**Background**

Small machine shops and robot users need to pick up round parts and hold them on centre, both on a robot wrist and on a machine table. We are a small machining firm that sells workholding from a catalogue. We want to add a pneumatic three-jaw parallel gripper of the 3-inch class. Users fit their own fingers.

**Goals**

- Each jaw travels 2.5 mm and grips from outside or inside.
- Rated force at 6 bar, before friction: 808 N a jaw closing, at least 600 N opening.
- Fingers grip 50 mm above their seats.
- Payload is 6 kg from 4 bar and 3 kg at 1.5 bar, with a total grip of ten times the weight after friction.
- The held centre repeats within 0.03 mm, from 5 to 40 °C.

**Constraints**

- Housing within 95 mm diameter. Height within 85 mm without fingers. Hose connections within 65 mm of the axis. Mass at most 1.7 kg.
- The mounting plate has three M5 threads on a 70 mm circle, bolted from the front. It also has a 50 mm centring spigot 1.5 mm high, and a 4 mm clocking pin on the same circle, midway between two threads.
- Users' fingers take one M5 bolt midway between two 2.5 mm pins 12 mm apart.
- Supply is clean, oiled air at 1.5 to 6 bar from an outside changeover valve, through two 6 × 4 mm tubes.
- It works in machine shops, with dust and stray chips.
- We make 300 a year. It sells at a middle to upper price: cost matters, but less than true centring.
- We turn, mill and grind. There is no budget for casting or forging tools. One skilled fitter can match parts by hand.

The designer's answer:

**1. The long finger sets the loads**

The worst case is 6 bar with the grip 50 mm above the finger seat. I ignore friction for strength, so each jaw carries 808 N. The drive pushes on the jaw about 71 mm below the grip point, which gives 808 × 0.071 = 57 N m of tipping. Guiding against that moment is the main problem.

**2. Jaws as long as the housing is wide**

- *Short jaws, each on its own side.* Three 20 mm bars at 120° can start no nearer than 5.8 mm from the axis. In an 85 mm housing that leaves about 34 mm of jaw after the stroke. The drive also lifts the jaw with 808 × tan 25° = 377 N, 22 mm from its outer end. The inner end would press on its guide with (808 × 71 + 377 × 22)/34 = 1.9 kN.
- *Jaws that cross the centre.* An 82 mm bar brings this down to 0.8 kN, and friction falls with it.

I take the crossed bars. Each has a 20 mm head with the finger seat and an 8 mm tail on the far side. The tail stops 3 mm inside the rim when open, so it stays inside when closed.

**3. Sharing the height at the crossing**

The jaws are 23 mm high. Each keeps a bridge 7.2 mm high at the centre, at the bottom, middle or top, with about 0.5 mm between bridges. That makes three different jaws.

The bar starts to widen 7 mm to the tail side of the axis, and the bridge is most stressed there: 800 N × 32.5 mm / (8 × 7.2²/6 mm³) = about 380 MPa. Case-hardening steel 16MnCr5 has a core yield near 590 MPa and gives hard running faces. The notch's 3 mm fillets and fatigue aren't in that sum; both have to be worked out before release.

**4. Driving round an occupied centre**

The bridges fill the place where a central wedge would go. One slider therefore carries three forks, each straddling a jaw between the crossing and the head's end. The fork's two prongs are 6 mm keys in slanted grooves in the jaw's flanks. A key on one flank only would twist the jaw with 808 N × 8.2 mm = 6.6 N m.

**5. Ramp angle and bore**

The ramp leans 25° from the axis, which multiplies force by 1/tan 25° = 2.14.

- *45°* gives no gain. It would need a 72 mm bore, which runs into the 70 mm bolt circle.
- *15°* needs 9.3 mm of piston stroke instead of 5.5 mm, so the gripper grows taller and more is lost to friction on the ramp.

| | Closing | Opening |
|---|---|---|
| Piston area | 49 mm bore: 1,886 mm² | less 18 mm rod: 1,631 mm² |
| Piston force at 6 bar | 1,131 N | 979 N |
| Each jaw, × 2.14/3 | 808 N | 700 N |

**6. What holds the centre**

If one finger touches first, it pushes the slider sideways. If the rod alone guided it, that push would act 19 mm above an 8.5 mm guide. Instead the slider is a round crown whose six prongs run in a 52 mm bore in the body, level with the keys. It is lapped to 0.015 mm play, and the rod to 0.01 mm. Slider and rod are matched to their body and are not interchangeable.

**7. A light housing with guides that can be reached**

The housing has three layers: cylinder 28 mm, body 28 mm, cover 13 mm. The jaw channels are open at the top of the body, so one set-up mills all three.

- Cylinder and body are aluminium 6061-T6, hard anodised. A steel body would add about 90 cm³ × 5.1 g/cm³ = 0.46 kg and break the mass limit.
- The cover is hardened C45, because its 3 mm roof holds the jaws down.
- The body guides the jaws sideways with 0.05 mm play. The cover's channels are 0.2 mm wider, so they don't compete with it.
- Height play is 0.02 mm, reached by grinding and lapping each jaw to its channel.
- Oil dropped behind a finger pad runs along grooves in the cover's ceiling and down the cam grooves.

**8. Air in, air out**

- Air under the piston closes the jaws, so the full face serves the stronger stroke.
- The piston is stainless 303. It stops on the cylinder's floor and on a boss under the body.
- Three nitrile O-rings seal piston, rod and joint.
- Two M5 ports sit on a milled flat, with bought hose nipples. A 2.5 mm drilling leads from each to its end of the bore.
- The upper drilling opens where the bore has widened, beyond the piston seal's travel.
- There is no wiring. Throttles at the valve set the speed.

**9. Making 300 a year**

Everything we make is cut from bar, since no casting or forging tool is available.

- **Cylinder:** turned, drilled from both faces, anodised.
- **Body:** both guide bores cut in one chucking, so they share an axis; then honed, anodised and lapped.
- **Cover:** turned and milled, hardened, then joint face and ceiling ground in one holding. Its channels run right through to let the wheel pass.
- **Slider:** turned as a cup, slotted, ramps milled in one clamping; 42CrMo4, hardened and ground.
- **Jaws:** milled, case-hardened, ground. The cam grooves run right through for the wheel.
- **Piston:** turned, rod ground.
- **Bought:** screws, dowels, finger pins, O-rings, fittings, gaskets, tube nuts, label.

**Putting it together**

1. Press three dowels into the body and two pins into each jaw. Fit the seals.
2. Push the rod up through the body.
3. Set the greased slider on the rod's end and tighten its M5 screw while both stand in their guides, which lines them up.
4. Lower the lower, middle and upper jaw in turn, sliding each the last 8.5 mm down its fork. This is handwork.
5. Fit the cover with six M4 × 16 screws.
6. Fit the cylinder from below with six M4 × 30 screws.
7. Add gaskets, fittings, tube nuts and label.

The slider screw and all twelve housing screws get removable threadlocker. For service the gripper comes off its plate. The cylinder then lifts off to reach the piston seal, and the cover to reach the jaws.

**Check against the brief**

| Target | Verdict |
|---|---|
| 2.5 mm a jaw | Met: 5.5 × tan 25° less key play = 2.54 mm |
| 808 N closing, 600 N opening, before friction | Met: 808 and 700 N |
| 6 kg from 4 bar | To be tested: estimated 260 N a jaw, 780 N in all closing and 780 × 1,631/1,886 = 675 N opening, against 590 N |
| 3 kg at 1.5 bar | Closing to be tested: estimated 315 N against 294 N, a thin margin that the check valves may use up. Opening missed by estimate: about 270 N. Question to the buyer: may inside grips of 3 kg start at 2 bar (270 × 2/1.5 = 360 N)? A wider bore would raise the load on every jaw |
| Centre within 0.03 mm, 5 to 40 °C | To be tested: the slider's play alone is 0.027 mm at 40 °C. What the jaws add to it has to be worked out |
| Housing 95 mm, height 85 mm | Met: 85 mm, and 73.2 mm over the finger pins |
| Hoses within 65 mm | Met: 55.5 mm |
| 1.7 kg | Met by estimate: about 1.5 kg |
| Plate, finger and tube interfaces | Met: M5 bolts on 70 mm, 50 mm recess 2 mm deep over the 1.5 mm spigot, 4 mm pin hole midway; M5 between 2.5 mm pins 12 mm apart; nipples for 6 × 4 mm tube |
| Dust and chips | To be tested: the jaws have no wipers, which must be added if chips reach the guides |
| Price | Not costed: to be done before release |

Heat works against the centre, because aluminium grows away from steel. Lapped to 0.02 mm play, the slider would have 0.02 + 20 × 52 × 11.5 × 10⁻⁶ = 0.032 mm at 40 °C. Outside grips above about 3 bar should take that play up as the forks spring outward. Inside grips don't. The slider is therefore lapped to 0.015 mm, which makes 0.015 + 0.012 = 0.027 mm at 40 °C. That brings it closer to binding at 5 °C, where 0.015 − 15 × 52 × 11.5 × 10⁻⁶ = 0.006 mm is left, so centring when hot and free running when cold both have to be tested.

Four trade-offs stay open, besides the tests and sums named above. For the last two the instructions name a remedy outside the model, and the buyer has yet to say whether users can be asked to fit it:

- Friction takes about half the rated force with 50 mm fingers, so the grip at 1.5 bar hangs on the buyer's answer about 2 bar.
- The jaws run on anodised aluminium without steel inserts, so wear depends on oiling. The buyer has to name a life in strokes; if an endurance run falls short of it, the channels need inserts.
- The ramp doesn't lock itself, so the work is released if the air fails. The instructions therefore call for a pilot-operated check valve in each tube, close to the gripper, to keep the air in, and for a hand vent between each valve and the gripper, to be opened before service. How long the seals then hold 6 kg has to be tested, and so has the closing grip at 1.5 bar: a valve that keeps back 0.1 bar leaves 315 × 1.4/1.5 = 294 N, with no margin. The buyer is therefore asked about 2 bar for outside grips too.
- The work must be free to move to the centre. Against fixed work, one jaw could take the whole 3 × 808 N = 2.4 kN, which would overload its bridge. The instructions therefore require a floating mount wherever a chuck holds the work too, so that the gripper can shift sideways until all three jaws bear.

design.py (build123d, millimetres) builds the pieces and their assembly, and ends with product, the parts list, where each made piece names the folder of its shop programs. Its other words: bodies: what moves as one, the first standing still; joins: how the copies of a body hold; joints: a tree, each at 0 in the pose drawn; stops: copies that meet at the end of a range; loops: pins that close a linkage; order: each copy with the way it comes from, and how far; show: about six seconds of the product at work; along: threaded on before the wire is fixed; carries: the load of its use; yearly: how many are made in a year; spec: the ratings, loads, sizes and flows of such a product; drives: what moves each axis; tools: tool points with their payload.

FILE: design.py
"""Three-jaw pneumatic centring gripper with crossed jaws, 3-inch class.

Air under the piston lifts a slider whose three slanted forks draw the jaws inward; air above it opens them.
The slider is lapped into the body's bore, where it bears level with its keys, and so sets the centre.
Every piece has its first jaw along +X, and the whole is turned into place at the end.
"""
from collections import namedtuple
from math import asin, cos, degrees, pi, radians, sin, tan

from build123d import *


# Housing
outer_d = 85
cylinder_h = 28
body_h = 28
cover_h = 13
bolt_circle_r = 35
edge_break = 0.3
lead_in = 0.5
first_jaw_angle = 210
jaw_angles = (0, 120, 240)

# Hole patterns on the bolt circle, in degrees from the first jaw
mount_angles = [a + 30 for a in jaw_angles]
cover_screw_angles = [a + b for a in jaw_angles for b in (45, 90)]
cylinder_screw_angles = [a + b for a in jaw_angles for b in (0, 60)]
cover_dowel_angles = [a + 76 for a in jaw_angles[:2]]
cylinder_dowel_angle = 210

# Mounting face: three M5 bolts from the front on a 70 circle, a 50 H7 centring recess and a 4 H7 hole for a clocking pin
mount_hole_d = 5.5
mount_cbore_d = 9
mount_cbore_depth = 6
recess_d = 50
recess_depth = 2
clock_hole_d = 4
clock_hole_depth = 6
clock_hole_angle = 210  # on the bolt circle

# Threads: pitch and tap drill
pitch = {4: 0.7, 5: 0.8, 7: 0.75}
tap_drill = {4: 3.3, 5: 4.2}
drill_point = 140
mouth = 0.2  # chamfer on tapped and reamed holes

# Housing screws, ISO 4762 M4
screw_d = 4
screw_hole_d = 4.5
screw_cbore_d = 8
cover_screw_len = 16
cover_cbore_depth = 4.4
cylinder_screw_len = 30
cylinder_cbore_depth = 5.5
screw_thread_depth = 9.5
screw_drill_depth = 11.5

# Dowels, ISO 8734
dowel_d = 4
dowel_len = 10
dowel_press_depth = 5
dowel_slip_depth = 5.5
dowel_play = 0.1  # in cover and cylinder
press_fit = 0.02
ream_stock = 0.2
ream_runout = 1

# Running fits; the play comes off the piece that slides, and the body's sizes hold after anodising and lapping
play = 0.02  # in height and on the keys: each jaw is ground and lapped to its own channel and fork
side_play = 0.05  # of a jaw between its channel's milled walls: 0.01 to 0.09 over a lot, and 0.1 is the limit
slider_play = 0.015  # lapped into the body, with room for the aluminium to shrink round it in the cold
rod_play = 0.01  # lapped into the body
spigot_play = 0.05
piston_play = 0.15  # its rim never touches: slider and rod guide it

# Oil: dropped into the gap behind each pad, it runs along the cover's ceiling, and down the cam grooves to slider and floors
oil_groove_d = 2.5
oil_groove_depth = 0.3
oil_groove_r = 33  # across the underside of head and tail, and the end of the cover's grooves

# Cam: 5 mm on the diameter, 2.14 times the piston's force
jaw_stroke = 2.5
ramp = 25  # from the axis
piston_stroke = 5.5  # the jaws' stroke and the play of the keys
cam_throw = piston_stroke * tan(radians(ramp))
cam_r = 18.5  # middle of the cam groove at the underside of an open jaw
cam_w = 6
web_w = 12  # left between the two grooves, which pass beside the pad
root_fillet = 0.5  # in the corners of hardened faces

# Air cylinder: for each bar, 404 N closing and 350 N opening at the three jaws together, before friction
supply_bar = 6
# With friction (0.1, oiled) and 50 mm fingers, a jaw closes with about 380 N at 6 bar, 260 N at 4 bar and 105 N at 1.5 bar
payload_kg = 6  # from 4 bar up, where the grip is over ten times the weight; 3 kg at 1.5 bar has to be tested closing, and is missed opening
bore_d = 49
rod_d = 18
floor_z = 5.5
gallery_z = 20.2  # the bore widens here, below the upper port
gallery_angle = 30
seal_lead_len = 1
seal_lead_angle = 20
seal_lead = seal_lead_len * tan(radians(seal_lead_angle))

# Ports: M5, the lower one closes the jaws and the upper one opens them
port_angle = 90
port_heights = (7, 21.5)
port_flat_r = 41.8
port_d = 5
port_thread_depth = 5.5
port_drill_depth = 7.5
passage_d = 2.5

# Piston
piston_foot_d = 20
piston_foot_h = 2.5
piston_t = 7
rod_relief_w = 2  # run-out for the grinding wheel
rod_relief_depth = 0.2
piston_top = piston_foot_h + piston_t

# Body
spigot_d = 51
spigot_h = 5
stop_boss_d = 26
stop_boss_h = cylinder_h - floor_z - piston_top - piston_stroke
pocket_d = 52  # the slider's guide
pocket_floor = 1  # above the joint face
pocket_corner = 3  # chamfer that keeps the wall above the spigot
channel_depth = 13
sill_runout = 1.3  # the chamfers on a channel's floor run out so far from its walls

# O-rings, with the depth and width of their grooves
Seal = namedtuple("Seal", "bore cord depth width")
piston_seal = Seal(bore=44, cord=2.5, depth=2.1, width=3.3)
rod_seal = Seal(bore=18, cord=2, depth=1.65, width=2.65)
joint_seal = Seal(bore=48, cord=1.5, depth=1.15, width=2)
piston_seal_z = piston_foot_h + piston_t / 2
rod_seal_z = -3
joint_seal_z = -2.8

# Cover
lip_t = 3
cover_ease = 0.2  # its channels are so much wider: the body alone guides the jaws sideways
crown_room_d = 53  # for the tips of the raised slider
crown_room_depth = 3.5
rim_break = 0.2
slot_end_r = 18.5
slot_relief_d = 1  # as wide as the corner that the smallest end mill leaves
slot_relief_inset = 0.2

# Jaws, drawn open, with the gripper's axis as their origin
head_w = 20
tail_w = 8
channel_h = channel_depth + cover_h - lip_t
jaw_h = channel_h - play
tail_end_r = 39.5
flare_span = (-7, 18)  # the bar widens from tail to head as its bending moment grows
flare_fillet = 20
back_chamfer = root_fillet  # clears the round roots of the cover's channels
shoulder_lead = (2, 0.5)  # length and drop of the lead-in under the cover's lips
pad_start_r = 22
pad_w = 12
pad_play = 0.3
pad_proud = 0.2
pad_top = channel_depth + cover_h + pad_proud
pad_relief_w = 0.8
pad_relief_depth = 0.4
pad_relief_start_r = 18
pad_relief_runout = 8  # radius
bridge_h = 7.2
bridge_relief = 0.3  # the upper bridge stays clear of the ceiling, so that all three jaws bear alike
bridge_gap = (jaw_h - bridge_relief - 3 * bridge_h) / 2
notch_span = (-16, 14)
notch_fillet = 3

# Finger seat: one M5 bolt between two pins
finger_bolt_r = 31
finger_bolt_d = 5
finger_thread_depth = 9
finger_drill_depth = 11.5
pin_pitch = 12
pin_radii = (finger_bolt_r - pin_pitch / 2, finger_bolt_r + pin_pitch / 2)
pin_d = 2.5
pin_len = 10
pin_proud = 4
pin_nose = 0.7  # radius
finger_len = 50  # from the pad to where the user's finger grips, at full pressure

# Slider
slider_d = pocket_d - slider_play
slider_h = 23.5
slider_t = 7  # of its disc
slider_lift = 1.5  # its underside above the joint face
pilot_d = 10
pilot_h = 3
pilot_play = 0.03
pilot_socket_depth = 3.5  # deeper than the pilot: the slider sits on the rod's end
cup_d = 25  # on the disc; it widens with the ramp
fork_gap = 13
tail_gap = 11  # between two forks, for a jaw's tail
gap_fillet = 1
fork_fillet = 1.5
runout_w = 6  # along the root of a fork's inner flank
runout_len = 39  # between the centres of its ends
runout_depth = 0.5  # into the disc
key_t = cam_w - play
key_lift = 8.5  # along the ramp, until a jaw is off its keys
slider_screw_d = 5  # ISO 4762, tightened to 7 N m
slider_screw_len = 12
slider_hole_d = 5.5
slider_cbore_d = 10
slider_seat_z = 2
rod_thread_depth = 8.5
rod_drill_depth = 11

# Hose fittings, M5 for 6 x 4 tube
gasket_d = 7.5
gasket_t = 0.6
gasket_fitted = 0.5
fitting_stud_len = 4
fitting_af = 7
fitting_collar_d = 6.9
fitting_collar_h = 0.9
fitting_hex_h = 3
fitting_thread_d = 7
fitting_thread_top = 8
fitting_len = 13.2
fitting_turns = (25, -25)
barb_neck_d = 4
barb_d = 4.6
barb_tip_d = 3.2
barb_len = 1.2
nut_d = 8.5
nut_len = 8.5
nut_seat = 3.7
nut_thread_len = 5.5
nut_hole_d = 6.2
nut_ribs = 36
nut_rib_depth = 0.25
nut_nose = 0.9  # radius

# Label
label_size = (24, 13)
label_t = 0.1
label_angle = 32
label_z = 8.5

# Heights above the mounting face
body_z = cylinder_h
cover_z = body_z + body_h
top_z = cover_z + cover_h
jaw_z = cover_z - channel_depth
slider_z = body_z + slider_lift
rod_top = slider_z - floor_z  # above the piston's foot
slider_cam_z = jaw_z - slider_z  # the jaws' underside above the slider's

ON_BASE = (Align.CENTER, Align.CENTER, Align.MIN)
HANGING = (Align.CENTER, Align.CENTER, Align.MAX)


def on_bolt_circle(angles, z=0):
    return [(bolt_circle_r * cos(radians(a)), bolt_circle_r * sin(radians(a)), z) for a in angles]


def from_below(points):
    """Places for holes that go up into an underside."""
    return [Location(point, (180, 0, 0)) for point in points]


def on_ramp(along, across, z=0):
    """(x, z) of a point along the cam's middle line and across it, outward; z is the jaws' underside."""
    s, c = sin(radians(ramp)), cos(radians(ramp))
    return cam_r + along * s + across * c, z + along * c - across * s


def ramp_at(height, across, z=0):
    """How far along the ramp a flank reaches that height."""
    return (height - z + across * sin(radians(ramp))) / cos(radians(ramp))


def fork_root():
    """How far along the ramp the floor of the run-out lies, at the root of a fork's inner flank."""
    fillet_z = slider_t - runout_depth + fork_fillet
    return ramp_at(fillet_z, -key_t / 2 - fork_fillet, slider_cam_z) - fork_fillet


def point_len(d):
    return d / 2 / tan(radians(drill_point / 2))


def notch_levels(level):
    """Underside and top of the bridge that a jaw keeps at the crossing: level 0, 1 or 2."""
    low = level * (bridge_h + bridge_gap)
    return low, low + bridge_h


def turned(profile):
    """A solid of revolution about Z from its (radius, z) corners."""
    with BuildPart() as solid:
        with BuildSketch(Plane.XZ):
            Polygon(*profile, align=None)
        revolve(axis=Axis.Z)
    return solid.part


def blind_hole(d, depth, drill_d, drill_depth):
    """A tapped or reamed hole down from z = 0, with its chamfer and the drilled hole beyond it."""
    return turned([(0, 0), (d / 2 + mouth, 0), (d / 2, -mouth), (d / 2, -depth), (drill_d / 2, -depth),
                   (drill_d / 2, -drill_depth), (0, -drill_depth - point_len(drill_d))])


def tapped_hole(d, depth, drill_depth):
    return blind_hole(d, depth, tap_drill[d], drill_depth)


def reamed_hole(d, fit, depth):
    return blind_hole(d + fit, depth, d - ream_stock, depth + ream_runout)


def lanes(head, tail, floor, corner=0):
    """What the three jaws sweep above a floor: from the axis outward, a wide lane for each head and a narrow one for each tail."""
    with BuildPart() as lane:
        for width, length in ((head, outer_d), (tail, -outer_d)):
            with BuildSketch(Plane.YZ) as section:
                with Locations((0, floor)):
                    Rectangle(width, outer_d, align=(Align.CENTER, Align.MIN))
                if corner:
                    fillet(section.vertices().group_by(Axis.Y)[0], corner)
            extrude(amount=length)
    return [Rot(0, 0, a) * lane.part for a in jaw_angles]


def oil_groove(start, end):
    """A shallow round groove along X, with round ends, in a face that looks down from z = 0."""
    r = oil_groove_d / 2
    with BuildPart() as cutter:
        with BuildSketch(Plane.XY.offset(oil_groove_depth - r)):
            SlotCenterPoint(((start + end) / 2, 0), (end, 0), oil_groove_d)
            split(bisect_by=Plane.XZ)
        revolve(axis=Axis((0, 0, oil_groove_depth - r), (1, 0, 0)))
    return cutter.part


def sill_angle(r, width):
    """Half the angle of the chamfer where a channel's floor ends at that radius."""
    return degrees(asin(width / 2 / r) - sill_runout / r)


def sill_chamfer(x, width):
    half = sill_angle(abs(x), width)
    with BuildPart() as cutter:
        with BuildSketch(Plane.XZ.rotated((0, 0, -half))):
            with Locations((x, 0)):
                RegularPolygon(edge_break, 4)
        revolve(axis=Axis.Z, revolution_arc=2 * half)
    return cutter.part


def make_cylinder():
    r, bore, gallery, recess = outer_d / 2, bore_d / 2, spigot_d / 2, recess_d / 2
    bore_top = gallery_z - (gallery - bore) / tan(radians(gallery_angle))
    port = tapped_hole(port_d, port_thread_depth, port_drill_depth)
    dowel_hole = reamed_hole(dowel_d, dowel_play, dowel_slip_depth)
    clock_hole = reamed_hole(clock_hole_d, 0, clock_hole_depth)
    with BuildPart() as cylinder:
        with BuildSketch(Plane.XZ):
            Polygon((0, recess_depth), (recess, recess_depth), (recess, edge_break), (recess + edge_break, 0),
                    (r - lead_in, 0), (r, lead_in), (r, cylinder_h - edge_break), (r - edge_break, cylinder_h),
                    (gallery + seal_lead, cylinder_h), (gallery, cylinder_h - seal_lead_len), (gallery, gallery_z),
                    (bore, bore_top), (bore, floor_z), (0, floor_z), align=None)
        revolve(axis=Axis.Z)
        # Flat and ports
        flat = Plane.YZ.rotated((0, 0, port_angle)).offset(port_flat_r)
        with BuildSketch(flat):
            Rectangle(outer_d, 2 * cylinder_h)
        extrude(amount=r - port_flat_r, mode=Mode.SUBTRACT)
        with Locations(flat), Locations(*[(0, z) for z in port_heights]):
            add(port, mode=Mode.SUBTRACT)
            Hole(passage_d / 2, depth=port_flat_r - bore + 1)
        # Bolt circle
        with Locations(*on_bolt_circle(mount_angles)):
            Hole(mount_hole_d / 2)
        with Locations(*from_below(on_bolt_circle(cylinder_screw_angles))):
            CounterBoreHole(screw_hole_d / 2, screw_cbore_d / 2, cylinder_cbore_depth)
        with Locations(*on_bolt_circle([cylinder_dowel_angle], cylinder_h)):
            add(dowel_hole, mode=Mode.SUBTRACT)
        with Locations(*from_below(on_bolt_circle([clock_hole_angle]))):
            add(clock_hole, mode=Mode.SUBTRACT)
    return cylinder.part


def make_body():
    r, rod, spigot, boss, pocket = outer_d / 2, rod_d / 2, (spigot_d - spigot_play) / 2, stop_boss_d / 2, pocket_d / 2
    screw_hole = tapped_hole(screw_d, screw_thread_depth, screw_drill_depth)
    dowel_hole = reamed_hole(dowel_d, -press_fit, dowel_press_depth)
    floor = body_h - channel_depth
    jaw_channels = lanes(head_w, tail_w, floor)
    sills = [Pos(0, 0, floor) * sill_chamfer(x, width) for end in (r, pocket) for x, width in ((end, head_w), (-end, tail_w))]
    with BuildPart() as body:
        with BuildSketch(Plane.XZ):
            Polygon((rod + lead_in, -stop_boss_h), (boss - edge_break, -stop_boss_h), (boss, edge_break - stop_boss_h),
                    (boss, -spigot_h), (spigot - lead_in, -spigot_h), (spigot, lead_in - spigot_h), (spigot, 0),
                    (r - edge_break, 0), (r, edge_break), (r, body_h), (pocket, body_h),
                    (pocket, pocket_floor + pocket_corner), (pocket - pocket_corner, pocket_floor),
                    (rod + edge_break, pocket_floor), (rod, pocket_floor - edge_break), (rod, lead_in - stop_boss_h),
                    align=None)
            # Grooves for the rod seal and the joint seal
            with Locations((rod, rod_seal_z)):
                Rectangle(2 * rod_seal.depth, rod_seal.width, mode=Mode.SUBTRACT)
            with Locations((spigot_d / 2, joint_seal_z)):
                Rectangle(2 * joint_seal.depth, joint_seal.width, mode=Mode.SUBTRACT)
        revolve(axis=Axis.Z)
        add(jaw_channels, mode=Mode.SUBTRACT)
        # The lips of the channels, and their mouths in the rim and in the slider's guide
        upper = body.edges().filter_by_position(Axis.Z, floor, body_h)
        chamfer(upper.group_by(Axis.Z)[-1] + upper.filter_by(Axis.Z), edge_break)
        with PolarLocations(0, len(jaw_angles)):
            add(sills, mode=Mode.SUBTRACT)
        # Bolt circle
        with Locations(*on_bolt_circle(mount_angles)):
            Hole(mount_hole_d / 2)
        with Locations(*on_bolt_circle(cover_screw_angles, body_h), *from_below(on_bolt_circle(cylinder_screw_angles))):
            add(screw_hole, mode=Mode.SUBTRACT)
        with Locations(*on_bolt_circle(cover_dowel_angles, body_h), *from_below(on_bolt_circle([cylinder_dowel_angle]))):
            add(dowel_hole, mode=Mode.SUBTRACT)
    return body.part


def make_cover():
    r, ceiling = outer_d / 2, cover_h - lip_t
    dowel_hole = reamed_hole(dowel_d, dowel_play, dowel_slip_depth)
    jaw_channels = [lane.mirror(Plane.XY) for lane in lanes(head_w + cover_ease, tail_w + cover_ease, -ceiling, root_fillet)]
    oilway = Pos(0, 0, ceiling) * oil_groove(-oil_groove_r, pad_start_r)
    with BuildPart() as cover:
        Cylinder(r, cover_h, align=ON_BASE)
        chamfer(cover.edges().group_by(Axis.Z)[-1], rim_break)
        Cylinder(crown_room_d / 2, crown_room_depth, align=ON_BASE, mode=Mode.SUBTRACT)
        # The channels run through, for the grinding wheel; the six wedges left between them stiffen the roof
        add(jaw_channels, mode=Mode.SUBTRACT)
        chamfer(cover.edges().group_by(Axis.Z)[0], edge_break)
        with PolarLocations(0, len(jaw_angles)):
            add(oilway, mode=Mode.SUBTRACT)
        # Slots for the finger pads, with a relief in each corner
        with BuildSketch(Plane.XY.offset(ceiling)):
            with PolarLocations(slot_end_r, len(jaw_angles)):
                Rectangle(r, pad_w, align=(Align.MIN, Align.CENTER))
                with GridLocations(0, pad_w - 2 * slot_relief_inset, 1, 2):
                    Circle(slot_relief_d / 2)
        extrude(amount=lip_t, mode=Mode.SUBTRACT)
        # Bolt circle
        with Locations(*on_bolt_circle(mount_angles, cover_h)):
            CounterBoreHole(mount_hole_d / 2, mount_cbore_d / 2, mount_cbore_depth)
        with Locations(*on_bolt_circle(cover_screw_angles, cover_h)):
            CounterBoreHole(screw_hole_d / 2, screw_cbore_d / 2, cover_cbore_depth)
        with Locations(*from_below(on_bolt_circle(cover_dowel_angles))):
            add(dowel_hole, mode=Mode.SUBTRACT)
    return cover.part


def cam_groove():
    """The slanted groove of one flank, standing on its floor; it runs right through, from underside to back."""
    with BuildPart() as cutter:
        with BuildSketch():
            SlotCenterPoint(on_ramp(0, 0), on_ramp(ramp_at(pad_top, cam_w), 0), cam_w)
        extrude(amount=head_w / 2)
        fillet(cutter.edges().group_by(Axis.Z)[0], root_fillet)
    return cutter.part


def crossed_jaw(level):
    """A base jaw that keeps the lower (0), middle (1) or upper (2) third of its height at the crossing."""
    r, head, tail, pad = outer_d / 2, (head_w - side_play) / 2, (tail_w - side_play) / 2, (pad_w - pad_play) / 2
    bridge_low, bridge_high = notch_levels(level)
    notch_x, notch_len = sum(notch_span) / 2, notch_span[1] - notch_span[0]
    flare_start, flare_end = flare_span
    bolt_hole = tapped_hole(finger_bolt_d, finger_thread_depth, finger_drill_depth)
    pin_hole = reamed_hole(pin_d, -press_fit, pin_len - pin_proud)
    groove = Plane.XZ.offset(web_w / 2) * cam_groove()
    oilway = Rot(0, 0, 90) * oil_groove(-head_w, head_w)
    with BuildPart() as jaw:
        # Tail, flare and head; the head's end follows the housing
        with BuildSketch() as plan:
            Polygon((-tail_end_r, -tail), (flare_start, -tail), (flare_end, -head), (r, -head), (r, head),
                    (flare_end, head), (flare_start, tail), (-tail_end_r, tail), align=None)
            fillet(plan.vertices().group_by(Axis.X)[1], flare_fillet)
            Circle(r, mode=Mode.INTERSECT)
        extrude(amount=jaw_h)
        # No sharp edge runs on floor or ceiling
        chamfer(jaw.edges().group_by(Axis.Z)[0], edge_break)
        back = jaw.edges().group_by(Axis.Z)[-1]
        chamfer(back.filter_by(lambda edge: edge.center().X < finger_bolt_r), back_chamfer)
        with BuildSketch(Plane.XZ.offset(pad), Plane.XZ.offset(-pad - head)):
            Polygon((r - shoulder_lead[0], jaw_h), (r, jaw_h - shoulder_lead[1]), (r, jaw_h), align=None)
        extrude(amount=head, mode=Mode.SUBTRACT)
        # Finger pad, with a grinding relief along each side
        with BuildSketch(Plane.XY.offset(jaw_h)):
            with Locations((pad_start_r, 0)):
                Rectangle(r, 2 * pad, align=(Align.MIN, Align.CENTER))
            Circle(r, mode=Mode.INTERSECT)
        extrude(amount=pad_top - jaw_h)
        chamfer(jaw.edges().group_by(Axis.Z)[-1].filter_by(GeomType.CIRCLE), edge_break)
        with BuildSketch(Plane.XZ.offset(pad), Plane.XZ.offset(-pad - pad_relief_w)):
            with Locations((r, jaw_h - pad_relief_depth + pad_relief_runout)):
                SlotCenterToCenter(2 * (r - pad_relief_start_r), 2 * pad_relief_runout)
        extrude(amount=pad_relief_w, mode=Mode.SUBTRACT)
        # Notches for the other two jaws; the ends of a deep one in the back are chamfered
        with BuildSketch(Plane.XZ):
            if level > 0:
                with Locations((notch_x, bridge_low - jaw_h / 2)):
                    RectangleRounded(notch_len, jaw_h, notch_fillet)
            with Locations((notch_x, bridge_high + jaw_h / 2)):
                RectangleRounded(notch_len, jaw_h, notch_fillet)
            if level < 2:
                with Locations(*[(x, jaw_h) for x in notch_span]):
                    RegularPolygon(edge_break, 4)
        extrude(amount=head_w, both=True, mode=Mode.SUBTRACT)
        # A cam groove in each flank of the head
        add([groove, groove.mirror(Plane.XZ)], mode=Mode.SUBTRACT)
        # Oil grooves under head and tail
        with GridLocations(2 * oil_groove_r, 0, 2, 1):
            add(oilway, mode=Mode.SUBTRACT)
        # Finger seat
        with Locations((finger_bolt_r, 0, pad_top)):
            add(bolt_hole, mode=Mode.SUBTRACT)
        with Locations(*[(x, 0, pad_top) for x in pin_radii]):
            add(pin_hole, mode=Mode.SUBTRACT)
    return jaw.part


def make_lower_jaw():
    return crossed_jaw(0)


def make_middle_jaw():
    return crossed_jaw(1)


def make_upper_jaw():
    return crossed_jaw(2)


def inner_flank():
    """The room inside a fork, standing on the run-out at its root; the flank is its side toward +X."""
    with BuildPart() as cutter:
        with BuildSketch():
            with Locations((-runout_w / 2, 0)):
                SlotCenterToCenter(runout_len, runout_w, rotation=90)
        extrude(amount=slider_d)
        fillet(cutter.edges().group_by(Axis.Z)[0], fork_fillet)
    return cutter.part


def make_slider():
    """A round crown of three forks. The six prongs are the keys, and their outer edges run in the body's bore."""
    r, pilot, cup = slider_d / 2, (pilot_d - pilot_play) / 2, cup_d / 2
    cup_top = cup + (slider_h - slider_t) * tan(radians(ramp))
    outer_x, outer_z = on_ramp(0, key_t / 2, slider_cam_z)
    inner_x, inner_z = on_ramp(fork_root(), -key_t / 2, slider_cam_z)
    gaps, room = lanes(fork_gap, tail_gap, slider_t, gap_fillet), inner_flank()
    with BuildPart() as slider:
        with BuildSketch(Plane.XZ) as profile:
            Polygon((0, -pilot_h), (pilot - lead_in, -pilot_h), (pilot, lead_in - pilot_h), (pilot, 0),
                    (r - pocket_corner, 0), (r, pocket_corner), (r, slider_h - lead_in), (r - lead_in, slider_h),
                    (cup_top, slider_h), (cup, slider_t), (0, slider_t), align=None)
            fillet(profile.vertices().sort_by_distance((pilot, 0, 0))[0], root_fillet)
        revolve(axis=Axis.Z)
        add(gaps, mode=Mode.SUBTRACT)
        with PolarLocations(0, len(jaw_angles)):
            # Each fork's outer flank runs on down through the disc, and lets the air under it pass
            with Locations(Location((outer_x, 0, outer_z), (0, ramp, 0))):
                Box(r, slider_d, slider_d, align=(Align.MIN, Align.CENTER, Align.CENTER), mode=Mode.SUBTRACT)
            with Locations(Location((inner_x, 0, inner_z), (0, ramp, 0))):
                add(room, mode=Mode.SUBTRACT)
        with Locations((0, 0, slider_t)):
            CounterBoreHole(slider_hole_d / 2, slider_cbore_d / 2, slider_t - slider_seat_z)
        seat = slider.edges().filter_by(GeomType.CIRCLE).filter_by_position(Axis.Z, slider_seat_z, slider_seat_z)
        fillet(seat.sort_by(SortBy.RADIUS)[-1], root_fillet)
    return slider.part


def make_piston():
    r, foot, rod, socket = (bore_d - piston_play) / 2, piston_foot_d / 2, (rod_d - rod_play) / 2, pilot_d / 2
    socket_floor = rod_top - pilot_socket_depth
    screw_hole = tapped_hole(slider_screw_d, rod_thread_depth, rod_drill_depth)
    with BuildPart() as piston:
        with BuildSketch(Plane.XZ):
            Polygon((0, 0), (foot - edge_break, 0), (foot, edge_break), (foot, piston_foot_h),
                    (r - lead_in, piston_foot_h), (r, piston_foot_h + lead_in), (r, piston_top - edge_break),
                    (r - edge_break, piston_top), (rod, piston_top), (rod, rod_top - seal_lead_len),
                    (rod - seal_lead, rod_top), (socket + lead_in, rod_top), (socket, rod_top - lead_in),
                    (socket, socket_floor), (0, socket_floor), align=None)
            with Locations((bore_d / 2, piston_seal_z)):
                Rectangle(2 * piston_seal.depth, piston_seal.width, mode=Mode.SUBTRACT)
            with Locations((rod, piston_top + rod_relief_w / 2)):
                Rectangle(2 * rod_relief_depth, rod_relief_w, mode=Mode.SUBTRACT)
        revolve(axis=Axis.Z)
        with Locations((0, 0, socket_floor)):
            add(screw_hole, mode=Mode.SUBTRACT)
    return piston.part


# Bought parts

def make_cap_screw(d, length):
    """ISO 4762."""
    head_d, key = {4: (7, 3), 5: (8.5, 4)}[d]
    with BuildPart() as screw:
        Cylinder(head_d / 2, d, align=ON_BASE)
        Cylinder(d / 2, length, align=HANGING)
        chamfer(screw.edges().group_by(Axis.Z)[0] + screw.edges().group_by(Axis.Z)[-1], d / 10)
        with BuildSketch(Plane.XY.offset(d)):
            RegularPolygon(key / 2, 6, major_radius=False)
        extrude(amount=-0.55 * d, mode=Mode.SUBTRACT)
    return screw.part


def make_dowel(d, length):
    """ISO 8734."""
    with BuildPart() as dowel:
        Cylinder(d / 2, length, align=ON_BASE)
        chamfer(dowel.edges().filter_by(GeomType.CIRCLE), d / 10)
    return dowel.part


def make_finger_pin():
    """ISO 8734, with its round end up."""
    with BuildPart() as pin:
        Cylinder(pin_d / 2, pin_len, align=ON_BASE)
        chamfer(pin.edges().group_by(Axis.Z)[0], pin_d / 10)
        fillet(pin.edges().group_by(Axis.Z)[-1], pin_nose)
    return pin.part


def make_o_ring(seal):
    with BuildPart() as ring:
        Torus((seal.bore + seal.cord) / 2, seal.cord / 2)
    return ring.part


def make_gasket():
    with BuildPart() as gasket:
        Cylinder(gasket_d / 2, gasket_t, align=ON_BASE)
        Hole(port_d / 2)
    return gasket.part


def make_fitting():
    bore, stud, thread, neck = passage_d / 2, port_d / 2, fitting_thread_d / 2, barb_neck_d / 2
    corner, collar = fitting_af / 2 / cos(radians(30)), fitting_collar_d / 2
    with BuildPart() as fitting:
        with BuildSketch():
            RegularPolygon(corner, 6)
        extrude(amount=fitting_hex_h)
        with BuildSketch(Plane.XZ):
            Polygon((0, 0), (collar, 0), (collar, fitting_collar_h), (corner, fitting_collar_h + edge_break),
                    (corner, fitting_hex_h - edge_break), (collar, fitting_hex_h), (0, fitting_hex_h), align=None)
        revolve(axis=Axis.Z, mode=Mode.INTERSECT)
        with BuildSketch(Plane.XZ) as stem:
            Polygon((0, -fitting_stud_len), (stud - lead_in, -fitting_stud_len), (stud, lead_in - fitting_stud_len),
                    (stud, fitting_hex_h), (thread - lead_in, fitting_hex_h), (thread, fitting_hex_h + lead_in),
                    (thread, fitting_thread_top - lead_in), (thread - lead_in, fitting_thread_top),
                    (neck, fitting_thread_top), (neck, fitting_len - 2 * barb_len), (barb_d / 2, fitting_len - barb_len),
                    (barb_tip_d / 2, fitting_len), (0, fitting_len), align=None)
            fillet(stem.vertices().sort_by_distance((barb_d / 2, fitting_len - barb_len, 0))[0], barb_len)
        revolve(axis=Axis.Z)
        Hole(bore)
    return fitting.part


def make_tube_nut():
    r, thread, hole = nut_d / 2, fitting_thread_d / 2, nut_hole_d / 2
    with BuildPart() as nut:
        with BuildSketch(Plane.XZ) as profile:
            Polygon((thread, 0), (r - edge_break, 0), (r, edge_break), (r, nut_len), (hole, nut_len),
                    (hole, nut_thread_len + lead_in), (thread, nut_thread_len), align=None)
            fillet(profile.vertices().sort_by_distance((r, nut_len, 0))[0], nut_nose)
        revolve(axis=Axis.Z)
        # Straight knurl
        with BuildSketch():
            with PolarLocations(r, nut_ribs):
                RegularPolygon(nut_rib_depth, 4)
        extrude(amount=nut_len, mode=Mode.SUBTRACT)
    return nut.part


def make_label():
    with BuildPart() as label:
        with BuildSketch(Plane.YZ):
            Ellipse(label_size[0] / 2, label_size[1] / 2)
        extrude(amount=outer_d)
        Cylinder(outer_d / 2 + label_t, outer_d, mode=Mode.INTERSECT)
        Cylinder(outer_d / 2, outer_d, mode=Mode.SUBTRACT)
    return label.part


def at(z, angle=0, r=0):
    """A place at a height, an angle from the first jaw and a radius."""
    return Rot(0, 0, first_jaw_angle + angle) * Pos(r, 0, z)


def at_port(z, out, turn=0):
    """A place on a port's axis, so far out from the flat, with Z outward."""
    return at(z, port_angle, port_flat_r + out) * Rot(0, 90, 0) * Rot(0, 0, turn)


def way(angle, lean=90):
    """A direction toward an angle from the first jaw, leaning so far from the axis."""
    a, b = radians(first_jaw_angle + angle), radians(lean)
    return [sin(b) * cos(a), sin(b) * sin(a), cos(b)]


def spot(place):
    return list(place.position)


if __name__ == "__main__":
    cover_screw = make_cap_screw(screw_d, cover_screw_len)
    cylinder_screw = make_cap_screw(screw_d, cylinder_screw_len)
    dowel, pin = make_dowel(dowel_d, dowel_len), make_finger_pin()
    gasket, fitting, tube_nut = make_gasket(), make_fitting(), make_tube_nut()
    assembly = Compound(children=[
        at(0) * make_cylinder(),  # Cylinder-1
        at(body_z) * make_body(),  # Body-1
        at(cover_z) * make_cover(),  # Cover-1
        at(floor_z) * make_piston(),  # Piston-1
        at(slider_z) * make_slider(),  # Slider-1
        at(jaw_z, jaw_angles[0]) * make_lower_jaw(),  # Lower jaw-1
        at(jaw_z, jaw_angles[1]) * make_middle_jaw(),  # Middle jaw-1
        at(jaw_z, jaw_angles[2]) * make_upper_jaw(),  # Upper jaw-1
        *[at(jaw_z + pad_top + pin_proud - pin_len, a, r) * pin for a in jaw_angles for r in pin_radii],  # Finger pin
        *[at(top_z - cover_cbore_depth, a, bolt_circle_r) * cover_screw for a in cover_screw_angles],  # Cover screw
        *[at(cylinder_cbore_depth, a, bolt_circle_r) * Rot(180, 0, 0) * cylinder_screw for a in cylinder_screw_angles],  # Cylinder screw
        at(slider_z + slider_seat_z) * make_cap_screw(slider_screw_d, slider_screw_len),  # Slider screw-1
        *[at(cover_z - dowel_press_depth, a, bolt_circle_r) * dowel for a in cover_dowel_angles],  # Dowel
        at(body_z + dowel_press_depth - dowel_len, cylinder_dowel_angle, bolt_circle_r) * dowel,  # Dowel-3
        at(floor_z + piston_seal_z) * make_o_ring(piston_seal),  # Piston seal-1
        at(body_z + rod_seal_z) * make_o_ring(rod_seal),  # Rod seal-1
        at(body_z + joint_seal_z) * make_o_ring(joint_seal),  # Joint seal-1
        *[at_port(z, 0) * gasket for z in port_heights],  # Fitting gasket
        *[at_port(z, gasket_fitted, turn) * fitting for z, turn in zip(port_heights, fitting_turns)],  # Hose fitting
        *[at_port(z, gasket_fitted + nut_seat) * tube_nut for z in port_heights],  # Tube nut
        at(body_z + label_z, label_angle) * make_label(),  # Label-1
    ])


def copies(name, count, first=1):
    return [f"{name}-{k}" for k in range(first, first + count)]


def thread(d, male, start, end):
    return {"male": male, "d": d, "pitch": pitch[d], "from": [0, 0, start], "to": [0, 0, end]}


def hard_pin(d, length):
    return {"bought": f"hardened and ground dowel pin ISO 8734 {d} m6 x {length}", "material": "bearing steel 100Cr6",
            "finish": "steel", "grams": round(7.85e-3 * pi * d ** 2 / 4 * length, 1)}


def o_ring(seal):
    return {"bought": f"ORING {seal.bore}x{seal.cord}", "material": "rubber NBR", "finish": "black rubber"}


UP, DOWN = [0, 0, 1], [0, 0, -1]
jaws = list(zip(("jaw 1", "jaw 2", "jaw 3"), ("Lower jaw-1", "Middle jaw-1", "Upper jaw-1"), jaw_angles))
jaw_pins = {name: copies("Finger pin", 2, 2 * k + 1) for k, (name, _, _) in enumerate(jaws)}
piston_newtons = round(supply_bar / 10 * pi * bore_d ** 2 / 4)
jaw_newtons = round(piston_newtons / tan(radians(ramp)) / len(jaws))
key_r, key_z = on_ramp(ramp_at((slider_h - slider_cam_z) / 2, 0), 0, jaw_z)

product = {
    "name": "Three-jaw pneumatic centring gripper",
    "yearly": 300,
    "pieces": {
        "Cylinder": {"folder": "cylinder", "material": "aluminium 6061-T6", "finish": "anodised aluminium"},
        "Body": {"folder": "body", "material": "aluminium 6061-T6", "finish": "anodised aluminium"},
        "Cover": {"folder": "cover", "material": "steel C45", "finish": "steel"},
        "Piston": {"folder": "piston", "material": "stainless steel 303", "finish": "stainless steel"},
        "Slider": {"folder": "slider", "material": "alloy steel 42CrMo4", "finish": "steel"},
        "Lower jaw": {"folder": "lower_jaw", "material": "case-hardening steel 16MnCr5", "finish": "steel"},
        "Middle jaw": {"folder": "middle_jaw", "material": "case-hardening steel 16MnCr5", "finish": "steel"},
        "Upper jaw": {"folder": "upper_jaw", "material": "case-hardening steel 16MnCr5", "finish": "steel"},
        "Finger pin": hard_pin(pin_d, pin_len),
        "Dowel": hard_pin(dowel_d, dowel_len),
        "Cover screw": {"bought": f"ISO4762 M{screw_d}x{cover_screw_len}", "finish": "blackened steel"},
        "Cylinder screw": {"bought": f"ISO4762 M{screw_d}x{cylinder_screw_len}", "finish": "blackened steel"},
        "Slider screw": {"bought": f"ISO4762 M{slider_screw_d}x{slider_screw_len}", "finish": "blackened steel"},
        "Piston seal": o_ring(piston_seal),
        "Rod seal": o_ring(rod_seal),
        "Joint seal": o_ring(joint_seal),
        "Fitting gasket": {"bought": "M5 port gasket, nitrile", "material": "rubber NBR", "finish": "black rubber", "grams": 0.1},
        "Hose fitting": {"bought": "pneumatic hose nipple M5 for 6 x 4 tube", "material": "brass C360", "finish": "nickel", "grams": 3,
                         "threads": [thread(port_d, True, 0, -fitting_stud_len),
                                     thread(fitting_thread_d, True, fitting_hex_h, fitting_thread_top)]},
        "Tube nut": {"bought": "knurled cap nut of the hose nipple, for 6 mm tube", "material": "brass C360", "finish": "nickel", "grams": 1.3,
                     "threads": [thread(fitting_thread_d, False, 0, nut_thread_len)]},
        "Label": {"bought": "self-adhesive oval foil label 24 x 13", "material": "aluminium 1050-H14", "finish": "aluminium", "grams": 0.1},
    },
    "bodies": {
        "housing": ["Cylinder-1", "Body-1", "Cover-1"],
        "piston": ["Piston-1", "Piston seal-1", "Slider-1", "Slider screw-1"],
        **{name: [copy, *jaw_pins[name]] for name, copy, _ in jaws},
    },
    "joins": [
        *[[pin_copy, copy, "press"] for name, copy, _ in jaws for pin_copy in jaw_pins[name]],
        *[[dowel_copy, "Body-1", "press"] for dowel_copy in copies("Dowel", 3)],
        ["Label-1", "Body-1", "glue"],
        # Not glue but threadlocker, which a key undoes: these screws are shaken at every stroke
        ["Slider screw-1", "Piston-1", "glue"],
        *[[screw, "Body-1", "glue"] for screw in copies("Cover screw", 6) + copies("Cylinder screw", 6)],
    ],
    "joints": [
        {"name": "piston", "type": "slide", "on": "housing", "moves": "piston", "at": [0, 0, body_z + rod_seal_z], "axis": UP,
         "range": [0, piston_stroke]},
        # The range is the cam's throw; the keys' play takes 0.02 of it, and a jaw travels 2.54
        *[{"name": name, "type": "slide", "on": "housing", "moves": name, "at": spot(at(jaw_z + jaw_h / 2, a, finger_bolt_r)),
           "axis": way(a + 180), "range": [0, cam_throw]} for name, _, a in jaws],
    ],
    "stops": [
        {"joint": "piston", "at": 0, "between": ["Piston-1", "Cylinder-1"]},
        {"joint": "piston", "at": piston_stroke, "between": ["Piston-1", "Body-1"]},
    ],
    # No pins: the two flat keys of each fork slide in their jaw's slanted grooves
    "loops": [{"between": [name, "piston"], "type": "slot", "at": spot(at(key_z, a, key_r)), "axis": way(a + 90), "along": way(a, ramp)}
              for name, _, a in jaws],
    # Supply: air from a changeover valve outside, at 1.5 to 6 bar, and 4 bar or more for the full payload; there is nothing electric
    # The rating is for closing; opening, the rod takes 153 N off it, and the valve's throttles set the speed
    "drives": [{"joint": "piston", "by": ["Cylinder-1", "Piston-1"], "rated": piston_newtons, "peak": piston_newtons, "speed": 50}],
    # The work is held on the axis by the user's fingers on all three jaws, not by this jaw alone
    "tools": [{"on": "Lower jaw-1", "at": [0, 0, jaw_z + pad_top], "payload_kg": payload_kg}],
    "carries": [{"on": [copy for _, copy, _ in jaws], "newtons": 10 * payload_kg}],
    "order": [
        {"put": ["Body-1"]},
        {"put": copies("Dowel", 2), "from": UP, "travel": 10},
        {"put": ["Dowel-3"], "from": DOWN, "travel": 10},
        {"put": ["Rod seal-1"], "from": DOWN, "travel": 10},
        {"put": ["Joint seal-1"], "from": DOWN, "travel": 10},
        {"group": "piston", "steps": [{"put": ["Piston-1"]}, {"put": ["Piston seal-1"], "from": DOWN, "travel": 10}]},
        {"put": ["@piston"], "from": DOWN, "travel": 20},
        # Slider, jaws and channels are greased; the screw is tightened while slider and rod stand in their guides, which lines them up
        {"put": ["Slider-1"], "from": UP, "travel": 40},
        {"put": ["Slider screw-1"], "from": UP, "travel": 45},
        *[step for name, copy, a in jaws for step in (
            {"group": name, "steps": [{"put": [copy]}, {"put": jaw_pins[name], "from": UP, "travel": 10}]},
            {"put": [f"@{name}"], "path": [[key_lift * v for v in way(a, ramp)], [0, 0, 30]]})],
        {"put": ["Cover-1"], "from": UP, "travel": 25},
        {"put": copies("Cover screw", 6), "from": UP, "travel": 25},
        {"put": ["Cylinder-1"], "from": DOWN, "travel": 30},
        {"put": copies("Cylinder screw", 6), "from": DOWN, "travel": 40},
        {"put": copies("Fitting gasket", 2), "from": way(port_angle), "travel": 10},
        {"put": copies("Hose fitting", 2), "from": way(port_angle), "travel": 10},
        {"put": copies("Tube nut", 2), "from": way(port_angle), "travel": 15},
        {"put": ["Label-1"], "from": way(label_angle), "travel": 10},
    ],
    "show": [
        {"move": {"piston": piston_stroke}, "seconds": 1},
        {"move": {"piston": piston_stroke}, "seconds": 0.7},
        {"move": {"piston": 0}, "seconds": 1},
        {"move": {"piston": piston_stroke}, "seconds": 0.8},
        {"move": {"piston": piston_stroke}, "seconds": 1.3},
        {"move": {"piston": 0}, "seconds": 1.2},
    ],
    "spec": {
        "grams": 1500,
        "size": [outer_d, None, jaw_z + pad_top + pin_proud],
        "mates": [["Cylinder-1", f"PCD {2 * bolt_circle_r}"], *[[copy, f"M{finger_bolt_d}"] for _, copy, _ in jaws]],
        "work": [{"drive": "piston", "by": "fluid", "out": name, "travel": jaw_stroke, "newtons": jaw_newtons, "rated": piston_newtons}
                 for name, _, _ in jaws],
        "loads": [
            {"in": "Cylinder-1", "bar": supply_bar},
            *[{"on": copy, "newtons": jaw_newtons, "way": way(a), "at": spot(at(jaw_z + pad_top + finger_len, a, finger_bolt_r))}
              for _, copy, a in jaws],
        ],
        # From each fitting to its side of the piston
        "flows": [{"of": "air", "bar": supply_bar, "bore": 2, "in": spot(at_port(z, fitting_len - 1)),
                   "out": spot(at(z, port_angle + 180, (bore_d + stop_boss_d) / 4))} for z in port_heights],
    },
}
